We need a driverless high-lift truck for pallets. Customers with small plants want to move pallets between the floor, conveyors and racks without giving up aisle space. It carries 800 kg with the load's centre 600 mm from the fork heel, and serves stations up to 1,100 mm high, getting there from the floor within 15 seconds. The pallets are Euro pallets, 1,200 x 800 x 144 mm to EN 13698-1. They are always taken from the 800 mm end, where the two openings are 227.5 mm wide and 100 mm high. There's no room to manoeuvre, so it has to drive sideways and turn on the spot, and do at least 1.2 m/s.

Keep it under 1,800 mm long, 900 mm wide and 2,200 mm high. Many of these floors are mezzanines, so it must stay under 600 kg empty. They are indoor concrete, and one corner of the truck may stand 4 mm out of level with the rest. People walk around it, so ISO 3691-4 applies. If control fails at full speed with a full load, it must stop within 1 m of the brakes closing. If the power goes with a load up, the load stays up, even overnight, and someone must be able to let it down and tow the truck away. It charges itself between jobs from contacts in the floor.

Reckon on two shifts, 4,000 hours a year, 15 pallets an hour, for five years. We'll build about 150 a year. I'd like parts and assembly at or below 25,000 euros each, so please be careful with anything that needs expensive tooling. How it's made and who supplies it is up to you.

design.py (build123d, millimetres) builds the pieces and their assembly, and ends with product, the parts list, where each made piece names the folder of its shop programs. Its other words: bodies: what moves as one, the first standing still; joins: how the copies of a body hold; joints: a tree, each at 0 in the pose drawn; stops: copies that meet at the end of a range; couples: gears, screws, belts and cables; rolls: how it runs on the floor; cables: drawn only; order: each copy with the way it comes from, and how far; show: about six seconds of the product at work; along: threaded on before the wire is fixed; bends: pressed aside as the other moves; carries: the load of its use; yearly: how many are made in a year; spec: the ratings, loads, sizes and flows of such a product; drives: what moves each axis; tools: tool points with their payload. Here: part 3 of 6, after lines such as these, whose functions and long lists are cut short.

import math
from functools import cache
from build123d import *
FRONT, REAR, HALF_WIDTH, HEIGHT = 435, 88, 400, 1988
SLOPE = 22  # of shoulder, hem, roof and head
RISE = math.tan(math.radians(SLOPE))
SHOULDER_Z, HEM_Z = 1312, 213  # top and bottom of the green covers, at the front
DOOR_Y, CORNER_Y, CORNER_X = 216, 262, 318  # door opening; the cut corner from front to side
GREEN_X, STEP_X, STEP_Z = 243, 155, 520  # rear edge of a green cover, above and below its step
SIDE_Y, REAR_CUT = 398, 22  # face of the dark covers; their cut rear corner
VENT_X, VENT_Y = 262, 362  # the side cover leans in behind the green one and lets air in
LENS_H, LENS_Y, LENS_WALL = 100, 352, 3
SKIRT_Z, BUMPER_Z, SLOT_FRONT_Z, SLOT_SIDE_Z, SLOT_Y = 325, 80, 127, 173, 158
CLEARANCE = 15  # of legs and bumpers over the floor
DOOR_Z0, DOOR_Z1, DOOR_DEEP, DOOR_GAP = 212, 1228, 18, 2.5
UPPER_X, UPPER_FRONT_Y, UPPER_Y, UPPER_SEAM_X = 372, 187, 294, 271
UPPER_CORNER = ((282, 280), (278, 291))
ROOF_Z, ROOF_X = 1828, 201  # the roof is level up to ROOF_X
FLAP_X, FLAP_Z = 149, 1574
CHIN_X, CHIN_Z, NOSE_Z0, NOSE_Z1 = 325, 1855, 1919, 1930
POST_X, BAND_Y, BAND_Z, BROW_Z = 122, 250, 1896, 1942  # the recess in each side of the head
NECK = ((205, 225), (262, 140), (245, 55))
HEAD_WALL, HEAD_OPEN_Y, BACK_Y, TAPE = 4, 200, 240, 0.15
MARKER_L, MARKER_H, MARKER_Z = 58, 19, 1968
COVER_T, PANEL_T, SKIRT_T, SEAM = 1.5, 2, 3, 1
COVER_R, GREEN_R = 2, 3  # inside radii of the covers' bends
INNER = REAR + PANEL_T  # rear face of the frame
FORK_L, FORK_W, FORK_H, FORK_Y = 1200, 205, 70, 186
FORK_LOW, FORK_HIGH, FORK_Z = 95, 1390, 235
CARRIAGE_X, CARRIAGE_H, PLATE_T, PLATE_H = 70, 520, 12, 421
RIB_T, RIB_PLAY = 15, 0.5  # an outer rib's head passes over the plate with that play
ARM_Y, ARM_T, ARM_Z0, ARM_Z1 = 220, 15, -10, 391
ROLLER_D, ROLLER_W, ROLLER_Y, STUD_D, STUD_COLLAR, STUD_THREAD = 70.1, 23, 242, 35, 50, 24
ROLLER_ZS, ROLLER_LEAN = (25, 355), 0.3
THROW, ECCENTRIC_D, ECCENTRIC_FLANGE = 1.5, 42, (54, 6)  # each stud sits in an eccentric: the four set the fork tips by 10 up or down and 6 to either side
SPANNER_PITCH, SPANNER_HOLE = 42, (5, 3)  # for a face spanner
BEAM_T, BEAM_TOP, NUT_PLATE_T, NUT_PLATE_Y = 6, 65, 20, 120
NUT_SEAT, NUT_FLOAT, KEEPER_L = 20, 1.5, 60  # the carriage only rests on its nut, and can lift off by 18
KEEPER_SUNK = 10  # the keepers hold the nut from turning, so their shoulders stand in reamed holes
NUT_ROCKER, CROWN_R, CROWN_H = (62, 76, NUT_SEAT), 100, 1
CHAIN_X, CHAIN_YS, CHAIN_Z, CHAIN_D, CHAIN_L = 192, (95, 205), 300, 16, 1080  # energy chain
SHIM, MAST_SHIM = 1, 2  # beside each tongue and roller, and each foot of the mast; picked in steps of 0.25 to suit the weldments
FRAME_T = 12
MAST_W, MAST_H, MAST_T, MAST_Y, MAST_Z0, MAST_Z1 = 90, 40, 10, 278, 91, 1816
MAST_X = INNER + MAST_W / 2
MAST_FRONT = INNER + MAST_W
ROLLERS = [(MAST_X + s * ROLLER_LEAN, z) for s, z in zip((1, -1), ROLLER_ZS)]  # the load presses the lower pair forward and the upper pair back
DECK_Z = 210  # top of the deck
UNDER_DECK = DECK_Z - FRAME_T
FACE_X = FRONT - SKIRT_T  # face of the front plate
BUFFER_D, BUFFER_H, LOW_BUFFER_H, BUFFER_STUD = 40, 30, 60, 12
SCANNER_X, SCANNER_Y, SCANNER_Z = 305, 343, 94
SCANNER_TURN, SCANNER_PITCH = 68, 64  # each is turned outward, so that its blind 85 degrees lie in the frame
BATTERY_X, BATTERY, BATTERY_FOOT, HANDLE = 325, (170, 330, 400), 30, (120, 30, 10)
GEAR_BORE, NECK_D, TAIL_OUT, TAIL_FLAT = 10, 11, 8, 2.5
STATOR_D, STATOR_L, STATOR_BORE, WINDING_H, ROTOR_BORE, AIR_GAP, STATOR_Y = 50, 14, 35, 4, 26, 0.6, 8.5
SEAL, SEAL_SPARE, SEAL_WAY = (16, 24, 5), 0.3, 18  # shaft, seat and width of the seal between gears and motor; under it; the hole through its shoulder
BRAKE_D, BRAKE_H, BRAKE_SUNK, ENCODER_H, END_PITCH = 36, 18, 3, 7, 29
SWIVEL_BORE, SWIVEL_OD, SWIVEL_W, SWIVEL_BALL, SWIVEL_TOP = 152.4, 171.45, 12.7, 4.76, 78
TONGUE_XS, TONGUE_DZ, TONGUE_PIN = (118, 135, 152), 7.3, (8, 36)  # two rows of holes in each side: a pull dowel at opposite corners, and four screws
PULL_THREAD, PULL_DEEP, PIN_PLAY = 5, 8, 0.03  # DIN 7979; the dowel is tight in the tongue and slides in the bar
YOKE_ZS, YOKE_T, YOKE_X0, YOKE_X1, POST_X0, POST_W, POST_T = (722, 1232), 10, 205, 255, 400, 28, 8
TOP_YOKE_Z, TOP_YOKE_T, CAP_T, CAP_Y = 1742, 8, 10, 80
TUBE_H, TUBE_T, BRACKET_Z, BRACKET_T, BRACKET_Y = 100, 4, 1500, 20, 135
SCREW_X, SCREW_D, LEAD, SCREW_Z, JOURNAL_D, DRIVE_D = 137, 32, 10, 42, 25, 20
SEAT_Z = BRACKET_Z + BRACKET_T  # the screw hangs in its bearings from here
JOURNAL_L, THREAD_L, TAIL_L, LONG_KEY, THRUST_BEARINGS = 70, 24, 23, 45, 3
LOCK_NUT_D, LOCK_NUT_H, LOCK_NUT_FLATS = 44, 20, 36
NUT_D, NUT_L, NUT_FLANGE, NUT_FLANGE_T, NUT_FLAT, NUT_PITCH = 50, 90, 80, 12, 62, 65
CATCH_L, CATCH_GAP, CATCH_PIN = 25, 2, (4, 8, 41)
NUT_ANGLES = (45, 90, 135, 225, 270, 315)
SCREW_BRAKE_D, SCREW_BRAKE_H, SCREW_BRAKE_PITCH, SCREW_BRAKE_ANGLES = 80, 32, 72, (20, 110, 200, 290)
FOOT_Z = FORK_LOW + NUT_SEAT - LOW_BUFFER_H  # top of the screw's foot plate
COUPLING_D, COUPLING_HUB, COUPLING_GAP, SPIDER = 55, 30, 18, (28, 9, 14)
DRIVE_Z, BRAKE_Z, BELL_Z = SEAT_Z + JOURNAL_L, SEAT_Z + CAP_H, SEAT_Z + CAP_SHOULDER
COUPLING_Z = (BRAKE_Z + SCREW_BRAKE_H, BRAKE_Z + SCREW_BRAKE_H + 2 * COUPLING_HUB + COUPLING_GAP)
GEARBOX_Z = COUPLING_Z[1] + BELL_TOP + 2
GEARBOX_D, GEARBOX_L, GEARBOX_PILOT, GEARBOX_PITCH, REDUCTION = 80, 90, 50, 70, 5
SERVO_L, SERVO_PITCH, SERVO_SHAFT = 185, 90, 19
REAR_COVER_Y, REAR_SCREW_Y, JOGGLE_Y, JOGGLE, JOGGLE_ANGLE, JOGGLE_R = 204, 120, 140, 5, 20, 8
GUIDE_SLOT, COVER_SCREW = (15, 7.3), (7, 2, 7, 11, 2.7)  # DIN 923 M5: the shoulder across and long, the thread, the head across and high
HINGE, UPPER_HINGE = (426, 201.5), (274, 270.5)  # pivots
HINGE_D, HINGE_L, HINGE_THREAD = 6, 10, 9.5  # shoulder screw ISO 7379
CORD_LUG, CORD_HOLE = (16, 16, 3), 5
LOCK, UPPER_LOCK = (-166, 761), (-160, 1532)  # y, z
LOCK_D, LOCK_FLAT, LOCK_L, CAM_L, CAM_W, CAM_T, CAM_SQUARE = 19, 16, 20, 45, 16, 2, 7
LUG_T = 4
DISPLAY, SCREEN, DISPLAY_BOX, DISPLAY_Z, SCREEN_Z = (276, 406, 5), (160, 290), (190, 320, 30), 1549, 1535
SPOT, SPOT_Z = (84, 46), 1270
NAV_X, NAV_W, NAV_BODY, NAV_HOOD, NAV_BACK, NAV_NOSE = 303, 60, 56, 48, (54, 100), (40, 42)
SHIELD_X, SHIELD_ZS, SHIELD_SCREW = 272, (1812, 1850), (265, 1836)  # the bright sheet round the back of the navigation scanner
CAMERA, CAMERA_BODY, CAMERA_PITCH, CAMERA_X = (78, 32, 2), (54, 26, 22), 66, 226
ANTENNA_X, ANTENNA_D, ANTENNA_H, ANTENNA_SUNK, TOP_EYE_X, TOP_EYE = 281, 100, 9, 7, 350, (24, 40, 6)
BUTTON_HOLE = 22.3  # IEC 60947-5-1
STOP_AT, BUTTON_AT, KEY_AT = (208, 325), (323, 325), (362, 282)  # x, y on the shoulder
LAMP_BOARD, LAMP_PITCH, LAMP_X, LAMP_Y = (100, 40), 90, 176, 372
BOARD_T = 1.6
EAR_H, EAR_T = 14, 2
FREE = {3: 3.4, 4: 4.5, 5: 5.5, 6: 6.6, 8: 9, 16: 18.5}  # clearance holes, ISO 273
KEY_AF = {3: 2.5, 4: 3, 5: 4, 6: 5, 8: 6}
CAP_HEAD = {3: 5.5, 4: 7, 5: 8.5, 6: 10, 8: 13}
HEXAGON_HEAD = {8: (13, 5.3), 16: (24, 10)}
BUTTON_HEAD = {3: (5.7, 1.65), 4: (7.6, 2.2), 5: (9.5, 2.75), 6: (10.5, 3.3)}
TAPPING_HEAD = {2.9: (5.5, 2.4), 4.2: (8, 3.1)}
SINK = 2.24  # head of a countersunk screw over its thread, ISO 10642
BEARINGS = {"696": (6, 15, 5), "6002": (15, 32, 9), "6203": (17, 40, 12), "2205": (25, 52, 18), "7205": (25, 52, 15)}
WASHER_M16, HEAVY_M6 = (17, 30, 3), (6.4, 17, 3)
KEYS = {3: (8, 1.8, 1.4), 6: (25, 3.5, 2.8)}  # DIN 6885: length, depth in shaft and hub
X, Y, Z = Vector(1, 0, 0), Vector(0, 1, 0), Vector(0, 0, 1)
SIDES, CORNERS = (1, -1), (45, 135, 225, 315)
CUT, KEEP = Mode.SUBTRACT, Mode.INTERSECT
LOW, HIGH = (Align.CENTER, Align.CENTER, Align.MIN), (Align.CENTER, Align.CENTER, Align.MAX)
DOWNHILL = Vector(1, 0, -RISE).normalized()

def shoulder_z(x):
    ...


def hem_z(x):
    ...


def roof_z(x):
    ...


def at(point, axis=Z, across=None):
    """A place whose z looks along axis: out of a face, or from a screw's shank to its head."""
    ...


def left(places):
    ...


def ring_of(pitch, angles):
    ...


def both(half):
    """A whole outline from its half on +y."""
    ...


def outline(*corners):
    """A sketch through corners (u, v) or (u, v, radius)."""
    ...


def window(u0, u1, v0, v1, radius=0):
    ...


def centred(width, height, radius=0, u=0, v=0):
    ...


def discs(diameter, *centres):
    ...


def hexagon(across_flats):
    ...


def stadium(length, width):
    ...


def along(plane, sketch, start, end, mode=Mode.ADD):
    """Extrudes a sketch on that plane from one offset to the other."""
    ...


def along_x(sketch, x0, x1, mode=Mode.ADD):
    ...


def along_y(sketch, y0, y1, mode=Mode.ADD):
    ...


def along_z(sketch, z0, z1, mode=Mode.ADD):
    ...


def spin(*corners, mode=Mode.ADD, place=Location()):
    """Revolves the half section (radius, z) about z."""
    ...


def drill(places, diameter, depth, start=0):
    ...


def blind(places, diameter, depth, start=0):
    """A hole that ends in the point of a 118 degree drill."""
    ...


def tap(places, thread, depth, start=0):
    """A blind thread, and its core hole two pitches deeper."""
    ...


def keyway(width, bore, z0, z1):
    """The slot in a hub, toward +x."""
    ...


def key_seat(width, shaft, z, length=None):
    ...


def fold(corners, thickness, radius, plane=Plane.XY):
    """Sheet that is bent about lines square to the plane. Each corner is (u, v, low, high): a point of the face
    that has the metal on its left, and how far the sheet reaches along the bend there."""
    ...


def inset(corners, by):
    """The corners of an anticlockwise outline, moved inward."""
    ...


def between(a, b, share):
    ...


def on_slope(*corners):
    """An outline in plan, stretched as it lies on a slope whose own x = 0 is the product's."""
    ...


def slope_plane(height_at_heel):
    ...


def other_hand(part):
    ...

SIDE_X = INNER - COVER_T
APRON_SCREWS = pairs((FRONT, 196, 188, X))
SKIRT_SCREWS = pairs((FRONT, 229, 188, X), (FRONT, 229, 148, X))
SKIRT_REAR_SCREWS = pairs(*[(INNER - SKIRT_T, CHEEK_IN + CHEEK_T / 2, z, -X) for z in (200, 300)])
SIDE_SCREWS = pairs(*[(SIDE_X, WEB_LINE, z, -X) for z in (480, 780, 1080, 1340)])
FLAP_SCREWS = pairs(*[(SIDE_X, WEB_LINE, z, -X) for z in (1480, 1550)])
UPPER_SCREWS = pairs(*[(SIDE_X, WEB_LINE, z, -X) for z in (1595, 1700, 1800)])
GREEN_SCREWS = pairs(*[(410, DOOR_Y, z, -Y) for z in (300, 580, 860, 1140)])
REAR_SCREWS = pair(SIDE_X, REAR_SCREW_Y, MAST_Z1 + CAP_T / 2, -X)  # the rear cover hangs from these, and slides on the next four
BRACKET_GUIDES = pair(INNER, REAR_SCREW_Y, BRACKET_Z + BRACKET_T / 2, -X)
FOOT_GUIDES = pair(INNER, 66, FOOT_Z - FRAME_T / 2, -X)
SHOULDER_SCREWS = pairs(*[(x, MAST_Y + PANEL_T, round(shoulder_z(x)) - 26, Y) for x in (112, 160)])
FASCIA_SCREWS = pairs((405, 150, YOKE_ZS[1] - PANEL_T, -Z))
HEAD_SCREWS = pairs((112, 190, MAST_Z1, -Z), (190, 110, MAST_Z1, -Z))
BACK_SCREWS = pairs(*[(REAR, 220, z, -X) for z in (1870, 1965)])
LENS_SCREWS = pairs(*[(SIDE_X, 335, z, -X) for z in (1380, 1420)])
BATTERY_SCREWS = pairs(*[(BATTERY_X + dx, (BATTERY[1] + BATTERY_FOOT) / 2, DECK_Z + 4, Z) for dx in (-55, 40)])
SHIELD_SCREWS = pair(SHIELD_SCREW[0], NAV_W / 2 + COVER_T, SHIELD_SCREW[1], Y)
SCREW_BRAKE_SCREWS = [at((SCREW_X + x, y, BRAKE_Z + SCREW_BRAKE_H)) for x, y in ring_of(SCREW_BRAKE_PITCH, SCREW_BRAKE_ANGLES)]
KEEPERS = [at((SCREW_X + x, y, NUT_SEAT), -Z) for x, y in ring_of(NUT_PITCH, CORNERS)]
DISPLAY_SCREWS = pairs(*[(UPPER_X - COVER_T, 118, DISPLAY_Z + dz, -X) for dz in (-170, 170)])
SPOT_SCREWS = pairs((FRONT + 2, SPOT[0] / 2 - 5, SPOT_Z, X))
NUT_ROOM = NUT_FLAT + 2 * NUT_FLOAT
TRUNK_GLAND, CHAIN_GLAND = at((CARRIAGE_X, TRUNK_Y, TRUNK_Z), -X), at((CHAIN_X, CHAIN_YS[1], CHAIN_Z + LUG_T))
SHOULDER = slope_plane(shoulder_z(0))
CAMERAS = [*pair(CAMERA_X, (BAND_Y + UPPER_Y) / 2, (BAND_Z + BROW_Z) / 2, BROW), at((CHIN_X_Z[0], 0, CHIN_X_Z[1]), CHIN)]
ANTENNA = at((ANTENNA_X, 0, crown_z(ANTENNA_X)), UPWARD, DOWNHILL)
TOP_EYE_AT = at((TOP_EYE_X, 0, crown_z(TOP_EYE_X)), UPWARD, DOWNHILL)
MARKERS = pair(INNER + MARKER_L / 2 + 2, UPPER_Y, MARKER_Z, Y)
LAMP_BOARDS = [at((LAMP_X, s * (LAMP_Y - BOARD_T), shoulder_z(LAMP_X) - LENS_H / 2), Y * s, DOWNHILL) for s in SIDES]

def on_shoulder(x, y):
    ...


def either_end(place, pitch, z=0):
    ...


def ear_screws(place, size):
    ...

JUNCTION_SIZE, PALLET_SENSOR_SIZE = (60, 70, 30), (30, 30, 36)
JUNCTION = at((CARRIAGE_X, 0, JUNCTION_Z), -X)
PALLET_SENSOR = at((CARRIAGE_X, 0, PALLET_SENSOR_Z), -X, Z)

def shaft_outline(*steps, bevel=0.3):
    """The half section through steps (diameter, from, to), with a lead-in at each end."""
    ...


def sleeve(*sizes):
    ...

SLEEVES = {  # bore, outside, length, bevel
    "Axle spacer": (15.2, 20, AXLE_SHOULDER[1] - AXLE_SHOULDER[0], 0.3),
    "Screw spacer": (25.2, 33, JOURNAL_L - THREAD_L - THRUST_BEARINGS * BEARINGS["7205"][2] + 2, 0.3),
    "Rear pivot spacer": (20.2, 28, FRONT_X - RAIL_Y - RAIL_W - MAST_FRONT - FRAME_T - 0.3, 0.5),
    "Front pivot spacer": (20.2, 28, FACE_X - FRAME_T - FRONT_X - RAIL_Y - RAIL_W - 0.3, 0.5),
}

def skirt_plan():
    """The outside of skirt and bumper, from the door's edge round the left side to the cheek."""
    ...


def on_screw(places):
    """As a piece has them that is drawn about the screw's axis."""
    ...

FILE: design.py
def make_carriage_plate():
    y = FORK_Y + FORK_W / 2 + RIB_T
    with BuildPart() as plate:
        along_x(window(-y, y, 0, PLATE_H), CARRIAGE_X, CARRIAGE_X + PLATE_T)
        drill([TRUNK_GLAND], 12, PLATE_T)
        drill(ear_screws(JUNCTION, JUNCTION_SIZE) + ear_screws(PALLET_SENSOR, PALLET_SENSOR_SIZE), 4, PLATE_T, EAR_T)
    return plate.part


STUD_HOLE, ARM_BORES = STUD_D + 0.03, [(x, z + THROW) for x, z in ROLLERS]


def make_roller_arm():
    with BuildPart() as arm:
        x0 = CARRIAGE_X + PLATE_T
        along_y(outline((x0, ARM_Z0), (MAST_FRONT - 2, ARM_Z0, 3), (MAST_FRONT - 2, ARM_Z1, 3), (x0, ARM_Z1)), -ARM_T / 2, ARM_T / 2)
        along_y(discs(ECCENTRIC_D, *ARM_BORES), -ARM_T / 2, ARM_T / 2, CUT)
        along_y(centred(40, 190, 19, MAST_X, sum(ROLLER_ZS) / 2), -ARM_T / 2, ARM_T / 2, CUT)
    return arm.part


SPANNER_HOLES = [at((0, s * SPANNER_PITCH / 2, -ECCENTRIC_FLANGE[1]), -Z) for s in SIDES]


def eccentric_outline():
    flange, spigot, end = ECCENTRIC_FLANGE[0] / 2, (ECCENTRIC_D - 0.03) / 2, ARM_T - 0.2
    return shaft_outline((2 * flange, -ECCENTRIC_FLANGE[1], 0), (2 * spigot, 0, end), bevel=0.5)


def make_roller_eccentric():
    """A cup round the stud, whose bolt clamps it to the arm. The roller's load turns it with 14 N m, and friction holds it with 170."""
    stud = (-THROW, 0)
    with BuildPart() as cup:
        spin(*eccentric_outline())
        along_z(discs(STUD_HOLE, stud), 0, ARM_T, CUT)
        along_z(discs(WASHER_M16[0], stud), -ECCENTRIC_FLANGE[1], 0, CUT)
        blind(SPANNER_HOLES, *SPANNER_HOLE)
    return cup.part


def make_beam_web():
    with BuildPart() as web:
        along_x(window(-ARM_Y, ARM_Y, ARM_Z0, BEAM_TOP), 0, BEAM_T)
    return web.part


NUT_HOLE = NUT_D + 2 * NUT_FLOAT + 1


def make_nut_plate():
    with BuildPart() as plate:
        along_z(centred(NUT_ROOM, 2 * NUT_PLATE_Y, 0, SCREW_X), NUT_SEAT, NUT_SEAT + NUT_PLATE_T)
        along_z(discs(NUT_HOLE, (SCREW_X, 0)), NUT_SEAT, NUT_SEAT + NUT_PLATE_T, CUT)
        drill(KEEPERS, 5, NUT_PLATE_T)
        drill(KEEPERS, HINGE_D, KEEPER_SUNK)
    return plate.part


CROWNS = [Plane((0, 0, NUT_SEAT), Y, Z), Plane((0, 0, 0), X, -Z)]  # each runs along its plane's x
ROCKER_BORE, KEEPER_HOLES = NUT_D + 0.6, ring_of(NUT_PITCH, CORNERS)

def make_nut_rocker():
    """Two crossed crowns let the nut tilt and shift with the screw, so that the rollers alone guide the carriage. They are greased, and bear the rated load with 530 MPa."""
    with BuildSketch() as crown:
        add(discs(2 * CROWN_R, (0, -CROWN_R)))
        add(window(-CROWN_R, CROWN_R, -CROWN_H, 0), mode=KEEP)
    with BuildPart() as rocker:
        along_z(centred(*NUT_ROCKER[:2], 6), CROWN_H, NUT_SEAT - CROWN_H)
        for face, length in zip(CROWNS, NUT_ROCKER[1::-1]):
            along(Plane(face.origin, face.y_dir, face.x_dir), crown.sketch, -length / 2, length / 2)
        along_z(discs(ROCKER_BORE), 0, NUT_SEAT, CUT)
        along_z(discs(FREE[8], *KEEPER_HOLES), 0, NUT_SEAT, CUT)
    return rocker.part


def make_chain_anchor():
    with BuildPart() as anchor:
        along_z(outline((MAST_FRONT - 30, CHAIN_YS[1] - 16, 4), (CHAIN_X + 11, CHAIN_YS[1] - 16, 4), (CHAIN_X + 11, ARM_Y), (MAST_FRONT - 30, ARM_Y)), CHAIN_Z, CHAIN_Z + LUG_T)
        drill([CHAIN_GLAND], 12, LUG_T)
    return anchor.part


# ================================================================ covers
def under_shoulder(x):
    return shoulder_z(x) - PANEL_T / DOWNHILL.X - SEAM


def make_left_green_cover():
    plan = [(POST_X0 + 2, DOOR_Y), (FRONT, DOOR_Y), (FRONT, CORNER_Y), (CORNER_X, HALF_WIDTH), (STEP_X, HALF_WIDTH)]
    corners = [(x, y, hem_z(x) + SEAM / 2, under_shoulder(x) - SEAM / 2) for x, y in plan]
    corners[0] = (*plan[0], *corners[1][2:])
    with BuildPart() as cover:
        fold(corners, COVER_T, GREEN_R)
        along_y(outline((STEP_X, STEP_Z), (GREEN_X, STEP_Z + GREEN_X - STEP_X, 12), (GREEN_X, HEIGHT), (STEP_X, HEIGHT)), SIDE_Y, HALF_WIDTH, CUT)
        drill(left(GREEN_SCREWS), FREE[5], COVER_T)
    return cover.part


def make_right_green_cover():
    return other_hand(make_left_green_cover())


def make_left_side_cover():
    top = lambda x: shoulder_z(x) - LENS_H - 2 * SEAM
    plan = [(VENT_X, VENT_Y), (STEP_X, SIDE_Y), (SIDE_X + REAR_CUT, SIDE_Y), (SIDE_X, SIDE_Y - REAR_CUT), (SIDE_X, MAST_Y - MAST_H)]
    with BuildPart() as cover:
        fold([(x, y, SKIRT_Z + SEAM, top(x)) for x, y in plan], COVER_T, COVER_R)
        along_x(window(MAST_Y - MAST_H, LENS_Y - SEAM, top(SIDE_X), under_shoulder(INNER)), SIDE_X, INNER)
        drill(left(SIDE_SCREWS), FREE[5], COVER_T)
        drill(left(LENS_SCREWS), FREE[4], COVER_T)
    return cover.part


def make_right_side_cover():
    return other_hand(make_left_side_cover())


def make_left_skirt():
    plan = skirt_plan()
    plan[0] = (FRONT, DOOR_Y + SEAM / 2)
    plan[4:4] = [(FRONT - (SKIRT_Z + SEAM - HEM_Z) / RISE, SIDE_Y)]
    plan[2:2] = [between(plan[1], plan[2], 0.45)]
    with BuildPart() as skirt:
        fold([(x, y, SLOT_FRONT_Z if k < 3 else SLOT_SIDE_Z, min(hem_z(x) - SEAM, SKIRT_Z)) for k, (x, y) in enumerate(plan)], SKIRT_T, 3)
        drill(left(SKIRT_SCREWS + SKIRT_REAR_SCREWS), FREE[5], SKIRT_T)
    return skirt.part


def make_right_skirt():
    return other_hand(make_left_skirt())


LEDGE = slope_plane(hem_z(0) - 2 * SEAM).offset(-PANEL_T / 2)


def make_ledge():
    """Closes the skirt's corner where it stands out from the green cover."""
    edge = inset([(FRONT, 0), *skirt_plan()[1:5], (REAR, 0)], SKIRT_T + 0.35)[1:4]
    start = between(edge[0], edge[1], 0.12)
    with BuildPart() as ledge:
        along_z(on_slope(start, edge[1], edge[2], (CORNER_X - 12, edge[2][1]), (start[0] - 12, start[1])), -PANEL_T / 2, PANEL_T / 2)
    return ledge.part


def make_apron():
    y = DOOR_Y - SEAM / 2
    half = [(y, CLEARANCE), (y, BUMPER_Z), (SLOT_Y, BUMPER_Z, 3), (SLOT_Y, SLOT_FRONT_Z, 3), (y, SLOT_FRONT_Z), (y, DOOR_Z0 - DOOR_GAP)]  # below the deck, for the battery to slide out
    with BuildPart() as apron:
        along_x(outline(*half, *[(-c[0], *c[1:]) for c in half[::-1]]), FACE_X, FRONT)
        drill(APRON_SCREWS, FREE[5], SKIRT_T)
    return apron.part


def lock_hole(face, y, z):
    with BuildSketch() as sketch:
        with Locations((y, z)):
            Circle(LOCK_D / 2 + 0.1)
            Rectangle(LOCK_FLAT + 0.2, 2 * LOCK_D, mode=KEEP)
    along_x(sketch.sketch, face - COVER_T, face, CUT)


def make_door():
    y, back, corner = DOOR_Y - DOOR_GAP, FRONT - DOOR_DEEP, COVER_T + COVER_R + 0.5
    with BuildPart() as door:
        fold([(x, s * y, DOOR_Z0 + corner, DOOR_Z1 - corner) for x, s in ((back + 6, -1), (FRONT, -1), (FRONT, 1), (back + 6, 1))], COVER_T, COVER_R)
        fold([(x, z, corner - y, y - corner) for x, z in ((back, DOOR_Z0), (FRONT, DOOR_Z0), (FRONT, DOOR_Z1), (back, DOOR_Z1))], COVER_T, COVER_R, Plane.XZ)
        along_z(discs(HINGE_D + 0.2, HINGE), DOOR_Z0, DOOR_Z1, CUT)
        lock_hole(FRONT, *LOCK)
    return door.part


def make_shoulder_deck():
    """The sloping deck round the upper housing; its front is folded down as the fascia."""
    bend = PANEL_T + COVER_R
    start = FRONT - bend * math.tan(math.radians(45 - SLOPE / 2)) * DOWNHILL.X  # where the fascia's bend begins
    y, tab = DOOR_Y - DOOR_GAP, (INNER + 0.8, MAST_FRONT + 16)
    half = [(start, y), (start - 3, y), (start - 3, y + 2), (FRONT, y + 2), (FRONT, CORNER_Y), (CORNER_X, HALF_WIDTH), (GREEN_X + SEAM, HALF_WIDTH), (GREEN_X + SEAM, LENS_Y - SEAM),
            (tab[0], LENS_Y - SEAM), (tab[0], MAST_Y + bend), (tab[1], MAST_Y + bend), (tab[1], MAST_Y + bend + 3), (tab[1] + 3, UPPER_Y - 2), (UPPER_CORNER[1][0] - 2, UPPER_Y - 2),
            (UPPER_CORNER[0][0] - 1, UPPER_CORNER[0][1] - 1), (UPPER_X - 2, UPPER_FRONT_Y - 1)]
    under = YOKE_ZS[1] - PANEL_T
    with BuildPart() as deck:
        along(SHOULDER, on_slope(*both(half)), -PANEL_T, 0)
        fold([(POST_X0 - 5, under, -190, 190), (FRONT, under, -190, 190), (FRONT, under + 10, -190, 190)], PANEL_T, COVER_R, Plane.XZ)
        fold([(x, z, -y, y) for x, z in ((FRONT, under + bend + 0.5), (FRONT, SHOULDER_Z), (FRONT - 20, shoulder_z(FRONT - 20)))], PANEL_T, COVER_R, Plane.XZ)
        across = Plane(SHOULDER.origin, Y, DOWNHILL)
        for s in SIDES:
            flange = [(s * v, w, tab[0] / DOWNHILL.X + back, tab[1] / DOWNHILL.X) for v, w, back in ((MAST_Y + 12, 0, 2), (MAST_Y, 0, 2), (MAST_Y, -36, 17))]
            fold(flange[::s], PANEL_T, COVER_R, across)
        drill([on_shoulder(x, s * v) for s in SIDES for x, v in (STOP_AT, BUTTON_AT, KEY_AT)], BUTTON_HOLE, PANEL_T)
        along_x(centred(SPOT[0] - 20, SPOT[1] - 6, 3, 0, SPOT_Z), FRONT - PANEL_T, FRONT, CUT)
        drill(SPOT_SCREWS, FREE[3], PANEL_T, 2)
        drill(SHOULDER_SCREWS + FASCIA_SCREWS, FREE[5], PANEL_T)
    return deck.part


def make_left_signal_lens():
    x1 = GREEN_X - SEAM / 2
    plan = [(SIDE_X, LENS_Y), (x1, LENS_Y), (x1, HALF_WIDTH), (SIDE_X + REAR_CUT + 2, HALF_WIDTH), (SIDE_X, SIDE_Y - REAR_CUT)]
    side = [(SIDE_X, shoulder_z(SIDE_X) - LENS_H), (x1, shoulder_z(x1) - LENS_H), (x1, shoulder_z(x1)), (SIDE_X, shoulder_z(SIDE_X))]
    with BuildPart() as room:
        along_z(outline(*[(x, LENS_Y if k < 2 else y) for k, (x, y) in enumerate(inset(plan, LENS_WALL))]), 0, HEIGHT)
        along_y(outline(*inset(side, LENS_WALL)), LENS_Y, HALF_WIDTH, KEEP)
    bosses = either_end(LAMP_BOARDS[0], LAMP_PITCH, BOARD_T)
    with BuildPart() as lens:
        along_z(outline(*plan), 0, HEIGHT)
        along_y(outline(*side), LENS_Y, HALF_WIDTH, KEEP)
        add(room.part, mode=CUT)
        along_x(window(324, SIDE_Y - REAR_CUT, 1366, 1434), INNER, INNER + 12)  # lug behind the side cover
        for place in bosses:
            along(place, discs(7), 0, HALF_WIDTH - LAMP_Y - 1)
        drill([p * Rot(180, 0, 0) for p in bosses], 2.3, 10)
        drill(left(LENS_SCREWS), 3.3, 12, COVER_T)
    return lens.part


def make_right_signal_lens():
    return other_hand(make_left_signal_lens())


def under_roof(x):
    return roof_z(x) - PANEL_T / DOWNHILL.X - SEAM / 2


def flap_z(x):
    return FLAP_Z - (x - SIDE_X) * RISE


def make_left_upper_side():
    corner = SIDE_X + COVER_T + COVER_R
    low, top = FLAP_Z + SEAM, under_roof(ROOF_X)
    with BuildPart() as cover:
        fold([(corner + 1, UPPER_Y, low, top), (SIDE_X, UPPER_Y, low, top), (SIDE_X, MAST_Y - MAST_H, low, top)], COVER_T, COVER_R)
        along_y(outline((corner + 1, low), (FLAP_X + SEAM, flap_z(FLAP_X - 4) + SEAM), (FLAP_X + SEAM, shoulder_z(FLAP_X) + SEAM), (UPPER_SEAM_X, shoulder_z(UPPER_SEAM_X) + SEAM),
                        (UPPER_SEAM_X, under_roof(UPPER_SEAM_X)), (ROOF_X, top), (corner + 1, top)), UPPER_Y - COVER_T, UPPER_Y)
        drill(left(UPPER_SCREWS), FREE[5], COVER_T)
    return cover.part


def make_right_upper_side():
    return other_hand(make_left_upper_side())


def make_left_service_flap():
    low = shoulder_z(SIDE_X) + SEAM
    with BuildPart() as flap:
        fold([(FLAP_X, UPPER_Y, shoulder_z(FLAP_X) + SEAM, flap_z(FLAP_X - 4)), (SIDE_X, UPPER_Y, low, FLAP_Z), (SIDE_X, MAST_Y - MAST_H, low, FLAP_Z)], COVER_T, COVER_R)
        drill(left(FLAP_SCREWS), FREE[5], COVER_T)
    return flap.part


def make_right_service_flap():
    return other_hand(make_left_service_flap())


UPPER_PLAN = [(UPPER_X, UPPER_FRONT_Y), *UPPER_CORNER]


def make_display_door():
    plan = [(x, -y) for x, y in UPPER_PLAN[::-1]] + UPPER_PLAN
    with BuildPart() as door:
        fold([(x, y, shoulder_z(x) + 4, under_roof(x) - 2) for x, y in plan], COVER_T, COVER_R)
        along_x(centred(DISPLAY_BOX[0] + 1, DISPLAY_BOX[1] + 1, 3, 0, SCREEN_Z), UPPER_X - COVER_T, UPPER_X, CUT)
        drill(DISPLAY_SCREWS, FREE[3], COVER_T)
        lock_hole(UPPER_X, *UPPER_LOCK)
    return door.part


def make_hinge_lug():
    wall = inset([(UPPER_X, 0), *UPPER_PLAN, (0, 0)], COVER_T)[1:3]
    x, y = UPPER_HINGE
    with BuildPart() as lug:
        along_z(outline(between(*wall, 0.6), between(*wall, 0.96), (x - 8, y + 7, 5), (x - 8, y - 10, 5)), 0, LUG_T)
        along_z(discs(HINGE_D + 0.2, UPPER_HINGE), 0, LUG_T, CUT)
    return lug.part


def make_cord_lug():
    length, width, thick = CORD_LUG
    with BuildPart() as lug:
        along_z(outline(*both([(0, width / 2), (-length, width / 2, 6)])), 0, thick)
        along_z(discs(CORD_HOLE, (-length / 2, 0)), 0, thick, CUT)
    return lug.part


def make_roof():
    plane, start = slope_plane(ROOF_Z + ROOF_X * RISE), ROOF_X + 10
    half = [(UPPER_X, UPPER_FRONT_Y), UPPER_CORNER[0], (UPPER_CORNER[1][0] - 1, UPPER_Y), (start, UPPER_Y)]
    with BuildPart() as roof:
        fold([(x, roof_z(x), -UPPER_Y, UPPER_Y) for x in (start, ROOF_X, SIDE_X)], PANEL_T, COVER_R, Plane.XZ)
        along(plane, on_slope(*both(half)), -PANEL_T, 0)
        along(plane, on_slope(*both([(NAV_X + NAV_NOSE[0] + 2, NAV_W / 2 + 1, 3), (NAV_X - NAV_BACK[0] - 1, NAV_W / 2 + 1, 3)])), -PANEL_T, 0, CUT)
        along_z(window(REAR - 10, MAST_FRONT + 8, -CAP_Y + 4, CAP_Y - 4, 5), ROOF_Z - PANEL_T, ROOF_Z, CUT)  # the lift motor and the head's cables
        drill(HEAD_SCREWS, FREE[5], PANEL_T, CAP_T)
    return roof.part


def make_rear_cover():
    """Hangs from the mast's caps and slides in four slots, so that the laden mast can't press it; two joggles stiffen it."""
    z0, z1, tab = FORK_LOW + ARM_Z0 + 2, MAST_Z1 - SEAM, FORK_Y - FORK_W / 2 + 2
    half = [(SIDE_X + JOGGLE, REAR_COVER_Y), (SIDE_X + JOGGLE, JOGGLE_Y + JOGGLE / math.tan(math.radians(JOGGLE_ANGLE))), (SIDE_X, JOGGLE_Y)]
    with BuildPart() as cover:
        fold([(*c, z0, z1) for c in both(half)], COVER_T, JOGGLE_R)
        along_x(window(-BRACKET_Y, BRACKET_Y, z1, MAST_Z1 + CAP_T - 0.5), SIDE_X, INNER)
        along_x(window(-tab, tab, FOOT_Z - FRAME_T - 8, z0), SIDE_X, INNER)
        drill(REAR_SCREWS, FREE[5], COVER_T)
        for place in BRACKET_GUIDES + FOOT_GUIDES:
            along(at(place.position, -X, Z), stadium(*GUIDE_SLOT), 0, COVER_T, CUT)
    return cover.part


def make_scanner_shield():
    x, y = NAV_X - NAV_BACK[0] - COVER_T, NAV_W / 2 + COVER_T
    with BuildPart() as shield:
        fold([(*c, *SHIELD_ZS) for c in both([(SHIELD_X, y), (x, y)])], COVER_T, COVER_R)
        drill(SHIELD_SCREWS, FREE[3], COVER_T)
    return shield.part


def head_body(wall):
    """The left half of the head, or with a wall its room."""
    over = 20  # past the middle, so that the room is open there
    crown = UPPER_X - (HEIGHT - NOSE_Z1) / RISE
    side = [(INNER, CHIN_Z), (CHIN_X, CHIN_Z), (UPPER_X, NOSE_Z0), (UPPER_X, NOSE_Z1), (crown, HEIGHT), (INNER, HEIGHT)]
    plan = [(INNER, -over), (UPPER_X, -over), (UPPER_X, UPPER_FRONT_Y), UPPER_CORNER[0], (UPPER_CORNER[1][0] - 1, UPPER_Y), (INNER, UPPER_Y)]
    recess = [(BAND_Y, ROOF_Z), (UPPER_Y + 44, ROOF_Z), (UPPER_Y + 44, 2 * BROW_Z - BAND_Z), (BAND_Y, BAND_Z)]
    neck = [(INNER, -over), (NECK[2][0], -over), *NECK[::-1], (INNER, NECK[0][1])]
    foot = [(INNER, ROOF_Z), (ROOF_X, ROOF_Z), (CHIN_X, roof_z(CHIN_X)), (CHIN_X, CHIN_Z + 3 * wall), (INNER, CHIN_Z + 3 * wall)]
    with BuildPart() as stem:
        along_z(outline(*inset(neck, wall)), 0, HEIGHT)
        along_y(outline(*inset(foot, wall)), 0, UPPER_Y, KEEP)
    with BuildPart() as body:
        along_y(outline(*inset(side, wall)), 0, UPPER_Y)
        along_z(outline(*inset(plan, wall)), 0, HEIGHT, KEEP)
        along_x(outline(*inset(recess, -wall)), INNER if wall else POST_X, FRONT, CUT)
        add(stem.part)
        if not wall:
            along_z(window(INNER, POST_X, 0, UPPER_Y), ROOF_Z, CHIN_Z)
    return body.part


def make_left_head():
    """The head is printed in two halves and bonded down its middle."""
    cameras = [CAMERAS[0], CAMERAS[2]]
    with BuildPart() as room:
        add(head_body(HEAD_WALL))
        for place in cameras:
            along(place, centred(CAMERA[0] + 6, CAMERA[1] + 6), -13, 0, CUT)
        for place in left(HEAD_SCREWS):
            along(place, discs(16), -CAP_T - PANEL_T - 13, -CAP_T - PANEL_T, CUT)
        for place in left(BACK_SCREWS):
            along(place, discs(11), -PANEL_T - 14, -PANEL_T, CUT)
        along(MARKERS[0], centred(MARKER_L + 6, MARKER_H + 6), -9, 0, CUT)
        along(TOP_EYE_AT, centred(TOP_EYE[0] + 6, TOP_EYE[1] + 6), -TOP_EYE[2] - 3, 0, CUT)
        along(ANTENNA, discs(ANTENNA_D + 7), -ANTENNA_SUNK - 3, 0, CUT)
    with BuildPart() as head:
        add(head_body(0))
        add(room.part, mode=CUT)
        along_x(window(0, HEAD_OPEN_Y, ROOF_Z + HEAD_WALL + 14, HEIGHT - 14), INNER, INNER + HEAD_WALL, CUT)
        along_z(window(INNER, MAST_FRONT + 8, 0, CAP_Y - 4), ROOF_Z, ROOF_Z + HEAD_WALL + 14, CUT)  # the lift motor reaches in here
        for place in cameras:
            along(place, centred(CAMERA[0] + 0.6, CAMERA[1] + 0.6), -CAMERA[2], 0, CUT)
            along(place, centred(CAMERA_BODY[0] + 0.6, CAMERA_BODY[1] + 0.6), -CAMERA_BODY[2] - 3, 0, CUT)
            drill(either_end(place, CAMERA_PITCH), 2.3, 12)
        along(MARKERS[0], centred(MARKER_L + 0.4, MARKER_H + 0.4), -6 - TAPE, 0, CUT)
        along(TOP_EYE_AT, centred(TOP_EYE[0] + 0.4, TOP_EYE[1] + 0.4), -TOP_EYE[2] - TAPE, 0, CUT)
        drill([ANTENNA], ANTENNA_D + 0.6, ANTENNA_SUNK + TAPE)
        drill([MARKERS[0], TOP_EYE_AT, ANTENNA], 7, 12)  # for their leads
        drill(left(HEAD_SCREWS), 6, 11, CAP_T + PANEL_T)
        drill(left(BACK_SCREWS), 3.3, 13, PANEL_T)
    return head.part


def make_right_head():
    return other_hand(make_left_head())


def make_head_back():
    with BuildPart() as back:
        along_x(window(-BACK_Y, BACK_Y, ROOF_Z + SEAM, HEIGHT - 3, 4), REAR, INNER)
        for k in range(-4, 5):  # warm air leaves here
            along_x(centred(6, 70, 2.9, 20 * k, 1920), REAR, INNER, CUT)
        drill(BACK_SCREWS, FREE[4], PANEL_T)
    return back.part


# ================================================================ bought: standard parts
def shank(diameter, length, head=0):
    return [(0, -length), (diameter / 2 - 0.4, -length), (diameter / 2, 0.4 - length), (diameter / 2, -head)]


def cap_screw(d, length):
    r = CAP_HEAD[d] / 2
    with BuildPart() as screw:
        spin(*shank(d, length), (r, 0), (r, 0.9 * d), (r - 0.1 * d, d), (0, d))
        along_z(hexagon(KEY_AF[d]), d / 2, d, CUT)
    return screw.part


def button_screw(d, length):
    r, h = BUTTON_HEAD[d][0] / 2, BUTTON_HEAD[d][1]
    with BuildPart() as screw:
        spin(*shank(d, length), (r, 0), (r, 0.15 * h), (0.8 * r, 0.65 * h), (0.45 * r, h), (0, h))
        along_z(hexagon(0.6 * d), 0.3 * h, h, CUT)
    return screw.part


def countersunk_screw(d, length):
    r = SINK * d / 2
    with BuildPart() as screw:
        spin(*shank(d, length, r - d / 2), (r, 0), (0, 0))
        along_z(hexagon(0.6 * d), -0.45 * d, 0, CUT)
    return screw.part


def tapping_screw(d, length):
    r, h = TAPPING_HEAD[d][0] / 2, TAPPING_HEAD[d][1]
    with BuildPart() as screw:
        spin((0, -length), (0.1 * d, -length), (d / 2, 0.8 * d - length), (d / 2, 0), (r, 0), (r, 0.55 * h), (0.65 * r, h), (0, h))
        for turn in (0, 90):
            along(Rot(0, 0, turn), centred(r, 0.7), h / 2, h, CUT)
    return screw.part


def hexagon_bolt(d, length):
    with BuildPart() as bolt:
        spin(*shank(d, length), (0, 0))
        along_z(hexagon(HEXAGON_HEAD[d][0]), 0, HEXAGON_HEAD[d][1])
    return bolt.part


def make_cover_screw():
    shoulder, length, thread_l, head, height = COVER_SCREW
    with BuildPart() as screw:
        spin(*shank(5, thread_l), (shoulder / 2, 0), (shoulder / 2, length), (head / 2, length), (head / 2, length + height, 0.6), (0, length + height))
        along_z(centred(2 * head, 1.2), length + height / 2, length + height, CUT)
    return screw.part


def shoulder_screw(length):
    with BuildPart() as screw:
        spin(*shank(5, HINGE_THREAD), (HINGE_D / 2, 0), (HINGE_D / 2, length), (5, length), (5, length + 4), (4.5, length + 4.5), (0, length + 4.5))
        along_z(hexagon(3), length + 2, length + 4.5, CUT)
    return screw.part


def set_screw(length):
    with BuildPart() as screw:
        spin(*shank(6, length), (0, 0))
        along_z(hexagon(3), -3.5, 0, CUT)
    return screw.part


def nut(thread, across_flats, height):
    with BuildPart() as part:
        along_z(hexagon(across_flats), 0, height)
        along_z(discs(thread), 0, height, CUT)
    return part.part


def nyloc_nut(thread, across_flats, height, over_all):
    with BuildPart() as part:
        along_z(hexagon(across_flats), 0, height)
        along_z(discs(0.94 * across_flats), height, over_all)
        along_z(discs(thread), 0, over_all, CUT)
    return part.part


def grommet(hole, bore, plate):
    lip, rim = hole / 15 + 0.7, 0.55 * hole + 2
    with BuildPart() as ring:
        spin((bore / 2, lip), (rim, lip, 0.5), (rim, 0), (hole / 2, 0), (hole / 2, -plate), (rim, -plate), (rim, -plate - lip, 0.5), (bore / 2, -plate - lip))
    return ring.part


def push_in_grommet(hole, bore, plate):
    """For a wall that is reached from one side only: its cone leads in, and its bead springs out behind the wall."""
    flange, bead, cone = 2, 0.8, 4
    with BuildPart() as ring:
        spin(
            (bore / 2, flange), (hole / 2 + flange, flange, 0.5), (hole / 2 + flange, 0), (hole / 2, 0), (hole / 2, -plate),
            (hole / 2 + bead, -plate), (hole / 2 - bead, -plate - cone), (bore / 2, -plate - cone),
        )
    return ring.part


def make_cable_gland():
    with BuildPart() as gland:
        spin((3.5, -8), (6, -8), (6, 5.5), (8.35, 5.5), (8.35, 16), (6, 22), (3.5, 22))
        along_z(hexagon(15), 0, 3.5)
        along_z(discs(7), 0, 3.5, CUT)
    return gland.part


def dowel(diameter, length):
    with BuildPart() as pin:
        spin(*shaft_outline((diameter, 0, length), bevel=diameter / 10))
    return pin.part


def make_tongue_pin():
    """A slide hammer draws it by the thread in its outer end. The flat that vents the blind hole is left off."""
    with BuildPart() as pin:
        add(dowel(*TONGUE_PIN))
        tap([Pos(0, 0, TONGUE_PIN[1])], PULL_THREAD, PULL_DEEP)
    return pin.part


def parallel_key(width, length=None):
    with BuildPart() as key:
        along_z(stadium(length or KEYS[width][0], width), 0, width)
    return key.part


def make_insert():
    with BuildPart() as insert:
        spin((2.5, -8), (3, -8), (3, 0), (2.5, 0))
    return insert.part


def race(name, play=0):
    """The half section of a bearing along its inner ring's shoulders and groove."""
    bore, outside, width = BEARINGS[name]
    shoulder, groove = bore / 2 + 0.16 * (outside - bore) + play, bore / 2 + 0.1 * (outside - bore) + play
    return [(shoulder, 0), (shoulder, 0.3 * width), (groove, 0.4 * width), (groove, 0.6 * width), (shoulder, 0.7 * width), (shoulder, width)]


def inner_ring(name):
    bore, _, width = BEARINGS[name]
    with BuildPart() as ring:
        spin((bore / 2, 0), *race(name), (bore / 2, width))
    return ring.part


def outer_ring(name):
    """With the balls and seals."""
    _, outside, width = BEARINGS[name]
    with BuildPart() as ring:
        spin((outside / 2, width), *race(name, 0.05)[::-1], (outside / 2, 0))
    return ring.part


def split_ring(bore, outside, thickness):
    with BuildPart() as ring:
        add(sleeve(bore, outside, thickness))
        along_z(window(0, outside, -1.5, 1.5), 0, thickness, CUT)
    return ring.part


def buffer(height):
    with BuildPart() as part:
        spin(*shank(8, BUFFER_STUD), (BUFFER_D / 2, 0), (BUFFER_D / 2, height - 2), (BUFFER_D / 2 - 2, height), (0, height))
    return part.part


# ================================================================ bought: drive unit
BALL_CIRCLE = (SWIVEL_BORE + SWIVEL_OD) / 2
STATOR_SLOTS, ROTOR_POLES = 18, 20


def swivel_ring(bore, outside):
    with BuildPart() as ring:
        add(sleeve(bore, outside, SWIVEL_W))
        with Locations((0, 0, SWIVEL_W / 2)):
            Torus(BALL_CIRCLE / 2, 0.52 * SWIVEL_BALL, mode=CUT)
    return ring.part


def make_swivel_outer_ring():
    with BuildPart() as ring:
        add(swivel_ring(BALL_CIRCLE + 0.6 * SWIVEL_BALL, SWIVEL_OD))
        add(make_swivel_seals(), mode=CUT)
    return ring.part


def make_swivel_inner_ring():
    return swivel_ring(SWIVEL_BORE, BALL_CIRCLE - 0.6 * SWIVEL_BALL)


def make_swivel_balls():
    cage = 0.35 * SWIVEL_BALL
    with BuildPart() as balls:
        along_z(discs(BALL_CIRCLE + cage), SWIVEL_W / 2 - 0.2 * SWIVEL_BALL, SWIVEL_W / 2 + 0.6 * SWIVEL_BALL)
        along_z(discs(BALL_CIRCLE - cage), 0, SWIVEL_W, CUT)
        with Locations((0, 0, SWIVEL_W / 2)), PolarLocations(BALL_CIRCLE / 2, 62):
            Sphere(SWIVEL_BALL / 2)
    return balls.part


def make_swivel_seals():
    lip, rim = (BALL_CIRCLE - 0.6 * SWIVEL_BALL) / 2 + 0.05, (BALL_CIRCLE + 0.6 * SWIVEL_BALL) / 2 + 0.8
    with BuildPart() as seals:
        for z in (0.6, SWIVEL_W - 1.8):
            spin((lip, z), (rim, z), (rim, z + 1.2), (lip, z + 1.2))
    return seals.part


def make_shaft_seal():
    """Its open side, toward +z, faces the gears. The lip is drawn as it sits on the shaft, and without its spring."""
    shaft, seat, width = SEAL
    ring = [(0.93, 0), (1, 0.1), (1, 0.9), (0.93, 1), (0.76, 1), (0.72, 0.95), (0.72, 0.28)]
    lip = [(0.3, 0.28), (0.25, 0.42), (0.36, 0.6), (0.36, 0.88), (0.3, 0.95), (0.23, 0.95), (0, 0.72), (0.2, 0.28), (0.22, 0)]
    with BuildPart() as seal:
        spin(*[(shaft / 2 + a * (seat - shaft) / 2, b * width) for a, b in ring], *[(shaft / 2 + a * width, b * width) for a, b in lip])
    return seal.part


def puck(diameter, height):
    with BuildPart() as part:
        along_z(discs(diameter), 0, height)
    return part.part


def make_motor_stack():
    with BuildPart() as stack:
        add(sleeve(STATOR_BORE, STATOR_D, STATOR_L))
        with PolarLocations(STATOR_BORE / 2, STATOR_SLOTS):
            Box(2.4, 1.2, STATOR_L, align=LOW, mode=CUT)
    return stack.part


def make_motor_windings():
    inside, outside = STATOR_BORE / 2 + 1.3, STATOR_D / 2 - 1.6
    with BuildPart() as windings:
        for z, s in ((0, -1), (STATOR_L, 1)):
            spin((inside, z), (outside, z), (outside, z + s * (WINDING_H - 1)), (outside - 1, z + s * WINDING_H), (inside + 1, z + s * WINDING_H), (inside, z + s * (WINDING_H - 1)))
    return windings.part


def make_motor_rotor():
    rim = STATOR_BORE / 2 - AIR_GAP
    with BuildPart() as rotor:
        spin((ROTOR_BORE / 2, -2), (rim, -2), (rim, STATOR_L + 2), (ROTOR_BORE / 2, STATOR_L + 2))
        with Locations((0, 0, -2)), PolarLocations(rim, ROTOR_POLES):
            Box(1.1 * (rim - ROTOR_BORE / 2), 0.5, STATOR_L + 4, align=LOW, mode=CUT)
    return rotor.part


def make_brake_body():
    with BuildPart() as body:
        spin((6, 0), (BRAKE_D / 2, 0), (BRAKE_D / 2, BRAKE_H), (6, BRAKE_H), (6, 5), (12.4, 5), (12.4, 2), (6, 2))
        drill(either_end(Pos(0, 0, BRAKE_H), END_PITCH), 3.2, BRAKE_H)
        drill(either_end(Pos(0, 0, BRAKE_H), END_PITCH), 6, BRAKE_SUNK)
    return body.part


def make_brake_disc():
    with BuildPart() as disc:
        spin((3.02, 0.5), (5, 0.5), (5, 2.1), (12, 2.1), (12, 4.9), (5, 4.9), (5, 8), (3.02, 8))
        along_z(window(-4, -TAIL_FLAT - 0.02, -2, 2), 0.5, 8)
    return disc.part


def make_motor_encoder():
    with BuildPart() as encoder:
        spin((0, 3.5), (4, 3.5), (4, 0), (BRAKE_D / 2, 0), (BRAKE_D / 2, ENCODER_H), (0, ENCODER_H))
        drill(either_end(Pos(0, 0, ENCODER_H), END_PITCH), 3.2, ENCODER_H)
    return encoder.part


# ================================================================ bought: lift
CLIP_Z = SCREW_Z - BEARINGS["2205"][2]
LOCK_NUT_Z = SEAT_Z + THRUST_BEARINGS * BEARINGS["7205"][2] + SLEEVES["Screw spacer"][2]
SERVO_Z, SCREW_END = GEARBOX_Z + GEARBOX_L, COUPLING_Z[0] + COUPLING_HUB
KEY_ZS = ((DRIVE_Z + SCREW_END) / 2, COUPLING_Z[1] - COUPLING_HUB / 2, SERVO_Z - 20)
SWITCH_L = 55


def make_ball_screw():
    """Drawn without its ball track."""
    with BuildPart() as screw:
        spin(*shaft_outline((JOURNAL_D, SCREW_Z - TAIL_L, CLIP_Z - 1.3), (23.9, CLIP_Z - 1.3, CLIP_Z), (JOURNAL_D, CLIP_Z, SCREW_Z), (SCREW_D, SCREW_Z, SEAT_Z),
                            (JOURNAL_D, SEAT_Z, DRIVE_Z), (DRIVE_D, DRIVE_Z, SCREW_END), bevel=1))
        key_seat(6, DRIVE_D, KEY_ZS[0], LONG_KEY)
    return screw.part

def make_ball_nut():
    with BuildPart() as part:
        along_z(discs(NUT_FLANGE), -NUT_FLANGE_T, 0)
        along_z(centred(NUT_FLAT, NUT_FLANGE), -NUT_FLANGE_T, 0, KEEP)
        along_z(discs(NUT_D), 0, NUT_L - NUT_FLANGE_T)
        along_z(discs(SCREW_D + 0.1), -NUT_FLANGE_T, NUT_L, CUT)
        along_z(discs(FREE[8], *ring_of(NUT_PITCH, NUT_ANGLES)), -NUT_FLANGE_T, 0, CUT)
        along_z(discs(CATCH_PIN[0] + 0.1, *ring_of(CATCH_PIN[2], (0, 180))), -NUT_FLANGE_T, CATCH_PIN[1] + 1 - NUT_FLANGE_T, CUT)
    return part.part


def make_catch_nut():
    """Two pins carry it along under the flange, which drops onto it if the balls are lost. Drawn without its thread."""
    top = -NUT_FLANGE_T - CATCH_GAP
    with BuildPart() as part:
        along_z(discs(NUT_D), top - CATCH_L, top)
        along_z(discs(SCREW_D + 0.1), top - CATCH_L, top, CUT)
        along_z(discs(CATCH_PIN[0], *ring_of(CATCH_PIN[2], (0, 180))), top, top + CATCH_PIN[1])
    return part.part


def make_lock_nut():
    with BuildPart() as part:
        along_z(discs(LOCK_NUT_D), 0, LOCK_NUT_H / 2)
        along_z(hexagon(LOCK_NUT_FLATS), LOCK_NUT_H / 2, LOCK_NUT_H)
        along_z(discs(JOURNAL_D), 0, LOCK_NUT_H, CUT)
    return part.part


def make_screw_brake_body():
    top = BRAKE_Z + SCREW_BRAKE_H
    with BuildPart() as body:
        spin((22, BRAKE_Z), (SCREW_BRAKE_D / 2, BRAKE_Z), (SCREW_BRAKE_D / 2, top), (29, top), (29, top - 3.8), (32.2, top - 3.8), (32.2, top - 10.2), (22, top - 10.2))
        drill(on_screw(SCREW_BRAKE_SCREWS), FREE[4], SCREW_BRAKE_H)
    return body.part


def make_screw_brake_disc():
    bore, top = (DRIVE_D + 0.02) / 2, BRAKE_Z + SCREW_BRAKE_H
    with BuildPart() as disc:
        spin((bore, DRIVE_Z), (15.5, DRIVE_Z), (15.5, top - 10), (32, top - 10), (32, top - 4), (15.5, top - 4), (15.5, top), (bore, top))
        keyway(6, DRIVE_D, DRIVE_Z, top)
    return disc.part


def spider_outline(reach):
    with BuildSketch() as sketch:
        Circle(SPIDER[0] / 2)
        with PolarLocations(0, 4, angular_range=180):
            Rectangle(reach, SPIDER[1])
    return sketch.sketch


def make_coupling_hub():
    """Its set screw is left off."""
    top = COUPLING_HUB + (COUPLING_GAP + SPIDER[2]) / 2
    with BuildPart() as hub:
        along_z(discs(COUPLING_D), 0, top)
        along_z(spider_outline(2 * COUPLING_D), COUPLING_HUB, top, CUT)
        for angle in CORNERS:  # the other hub's jaws go here
            along(Rot(0, 0, angle), outline((0, 0), (COUPLING_D, 0), (COUPLING_D, COUPLING_D)), COUPLING_HUB, top, CUT)
        along_z(discs(DRIVE_D + 0.02), 0, COUPLING_HUB, CUT)
        keyway(6, DRIVE_D, 0, COUPLING_HUB)
    return hub.part


def make_coupling_spider():
    with BuildPart() as spider:
        along_z(discs(SPIDER[0]), 0, COUPLING_GAP)
        along_z(spider_outline(COUPLING_D - 2), (COUPLING_GAP - SPIDER[2]) / 2, (COUPLING_GAP + SPIDER[2]) / 2)
        along_z(discs(DRIVE_D + 2), 0, COUPLING_GAP, CUT)
    return spider.part


def make_gearbox_housing():
    with BuildPart() as housing:
        along_z(discs(GEARBOX_PILOT), GEARBOX_Z - 3, GEARBOX_Z)
        along_z(discs(GEARBOX_D), GEARBOX_Z, SERVO_Z - 20)
        along_z(centred(GEARBOX_D, GEARBOX_D, 6), SERVO_Z - 20, SERVO_Z)
        along_z(discs(JOURNAL_D + 0.1), GEARBOX_Z - 3, SERVO_Z, CUT)
        along_z(discs(30), SERVO_Z - 10, SERVO_Z, CUT)
        along_z(discs(40.1), GEARBOX_Z + 20, SERVO_Z - 3.9, CUT)
        drill([at((x, y, GEARBOX_Z), -Z) for x, y in ring_of(GEARBOX_PITCH, CORNERS)], 6, 13)
        drill([at((x, y, SERVO_Z)) for x, y in ring_of(SERVO_PITCH, CORNERS)], 5, 13)
    return housing.part


def make_gearbox_output():
    shoulder = COUPLING_Z[1]
    with BuildPart() as shaft:
        spin(*shaft_outline((DRIVE_D, shoulder - COUPLING_HUB, shoulder), (JOURNAL_D, shoulder, GEARBOX_Z + 20.1), (40, GEARBOX_Z + 20.1, SERVO_Z - 40), bevel=1))
        key_seat(6, DRIVE_D, KEY_ZS[1])
    return shaft.part


def make_gearbox_input():
    with BuildPart() as hub:
        spin((0, SERVO_Z - 39.8), (20, SERVO_Z - 39.8), (20, SERVO_Z - 4), (SERVO_SHAFT / 2, SERVO_Z - 4), (SERVO_SHAFT / 2, SERVO_Z - 36), (0, SERVO_Z - 36))
        keyway(6, SERVO_SHAFT, SERVO_Z - 36, SERVO_Z)
    return hub.part


def make_lift_motor():
    with BuildPart() as motor:
        along_z(centred(GEARBOX_D, GEARBOX_D, 6), SERVO_Z, SERVO_Z + SERVO_L - 30)
        along_z(discs(GEARBOX_D - 6), SERVO_Z + SERVO_L - 30, SERVO_Z + SERVO_L)  # brake and encoder
        along_z(discs(16, *ring_of(SERVO_PITCH + 4, CORNERS)), SERVO_Z + 10, SERVO_Z + SERVO_L, CUT)
        along_z(discs(FREE[5], *ring_of(SERVO_PITCH, CORNERS)), SERVO_Z, SERVO_Z + 10, CUT)
        along_z(discs(SERVO_SHAFT + 0.1), SERVO_Z, SERVO_Z + 20, CUT)
        along_z(discs(42.2), SERVO_Z + 20, SERVO_Z + 120, CUT)
        for s in SIDES:  # power and encoder sockets
            along_y(discs(18, (0, SERVO_Z + 24)), s * GEARBOX_D / 2, s * (GEARBOX_D / 2 + 14))
    return motor.part


def make_lift_motor_rotor():
    with BuildPart() as rotor:
        spin(*shaft_outline((SERVO_SHAFT, SERVO_Z - 35, SERVO_Z + 20.1), (42, SERVO_Z + 20.1, SERVO_Z + 119.9), bevel=1))
        key_seat(6, SERVO_SHAFT, KEY_ZS[2])
    return rotor.part


def make_roller_stud():
    base, collar = ROLLER_Y - ARM_Y, ARM_T + SHIM
    with BuildPart() as stud:
        spin((0, 1), (STUD_D / 2 - 0.5, 1), (STUD_D / 2, 1.5), (STUD_D / 2, collar), (STUD_COLLAR / 2, collar), (STUD_COLLAR / 2, base - 0.2), (22, base - 0.2), (22, base + ROLLER_W), (0, base + ROLLER_W))
        along_x(discs(22, (0, MAST_Y - MAST_T - ARM_Y - 11.2)), -8, 8)  # the side roller
        drill([at((0, 0, 1), -Z)], 16, STUD_THREAD)
    return stud.part


def make_roller_ring():
    z0, z1, r = ROLLER_Y - ARM_Y, ROLLER_Y - ARM_Y + ROLLER_W, ROLLER_D / 2
    with BuildPart() as ring:
        spin((22.05, z0), (r - 2, z0), (r, z0 + 2), (r, z1 - 2), (r - 2, z1), (22.05, z1))
    return ring.part


def make_height_encoder():
    with BuildPart() as encoder:
        along_z(centred(84, 40, 4), 0, 4)
        along_y(outline((-29, 4), (29, 4), (29, 64, 20), (-29, 64, 20)), -20, 20)
        drill(either_end(Pos(0, 0, 4), 72), FREE[4], 4)
    return encoder.part


def make_limit_switch():
    return dowel(12, SWITCH_L)


# ================================================================ bought: sensors, controls and supply
SCANNER_HOOD, FITTING_DEEP = 29, 40
NAV_Z = TOP_YOKE_Z + TOP_YOKE_T
SHIELD_THREADS = [Pos(-NAV_X, 0, -NAV_Z) * p * Pos(0, 0, -COVER_T) for p in SHIELD_SCREWS]
LASER = (44, 22, 20)


def make_pallet():
    """EN 13698-1, from the underside of its cross boards."""
    rows, runners = (-72.5, -600, -1127.5), ((-350, 100), (0, 145), (350, 100))
    with BuildPart() as pallet:
        for y, width in ((-327.5, 145), (-163.75, 100), (0, 145), (163.75, 100), (327.5, 145)):
            along_z(centred(1200, width, 0, -600, y), 22, 44)
        for x in rows:
            along_z(centred(145, 800, 0, x), 0, 22)
        for y, width in runners:
            along_z(centred(1200, width, 0, -600, y), -100, -78)
            for x in rows:
                along_z(centred(145, width, 0, x, y), -78, 0)
        along_z(outline(*both([(0, 388), (-12, 400), (-1188, 400), (-1200, 388)])), -100, 44, KEEP)
    return pallet.part


def make_battery():
    depth, width, height = BATTERY
    with BuildPart() as battery:
        along_z(centred(depth, width, 8), 0, height)
        along_z(centred(depth - 20, width + 2 * BATTERY_FOOT, 4), 0, 4)
        along_z(centred(36, 150, 4, 40), height, height + 18)  # keyed power, charge and bus sockets
        for s in SIDES:  # it is drawn out onto a trolley, or hoisted, by these
            handle = at((0, s * (width / 2 - 40), height), Y)
            along(handle, centred(HANDLE[0], 2 * HANDLE[1] + 2 * HANDLE[2], 15), -HANDLE[2] / 2, HANDLE[2] / 2)
            along(handle, centred(HANDLE[0] - 2 * HANDLE[2], HANDLE[1], 5, 0, -HANDLE[1] / 2), -HANDLE[2] / 2, HANDLE[2] / 2, CUT)
        drill([Pos(-BATTERY_X, 0, -DECK_Z) * p for p in BATTERY_SCREWS], FREE[8], 4)
    return battery.part


def make_safety_scanner():
    with BuildPart() as scanner:
        along_z(centred(80, 80, 12), SCANNER_Z + SCANNER_HOOD, UNDER_DECK)
        along_x(centred(44, 26, 6, 0, SCANNER_Z + 62), -58, -40)  # its system plug
        along_y(centred(36, 12, 2, 0, SCANNER_Z + 56), 39, 40, CUT)  # status windows
        along_y(centred(36, 12, 2, 0, SCANNER_Z + 56), -39, -40, CUT)
        drill(either_end(Pos(0, 0, UNDER_DECK), SCANNER_PITCH), 5, 11)
    return scanner.part


def make_safety_scanner_hood():
    with BuildPart() as hood:
        spin((0, SCANNER_Z), (38, SCANNER_Z, 3), (48, SCANNER_Z + SCANNER_HOOD), (0, SCANNER_Z + SCANNER_HOOD))
    return hood.part


def make_navigation_scanner():
    with BuildPart() as scanner:
        along_z(window(-NAV_BACK[0], NAV_NOSE[0], -NAV_W / 2, NAV_W / 2, 4), 0, NAV_NOSE[1])
        along_z(window(-NAV_BACK[0], NAV_W / 2, -NAV_W / 2, NAV_W / 2, 4), NAV_NOSE[1], NAV_BODY)
        along_z(window(-NAV_BACK[0], -NAV_W / 2 - 1, -NAV_W / 2, NAV_W / 2, 4), NAV_BODY, NAV_BACK[1])
        along_x(centred(32, 8, 2, 0, NAV_NOSE[1] - 8), NAV_NOSE[0] - 1, NAV_NOSE[0], CUT)  # status window
        drill([at((0, s * 20, 0), -Z) for s in SIDES], 4, 11)
        drill(SHIELD_THREADS, 3, 10)
    return scanner.part
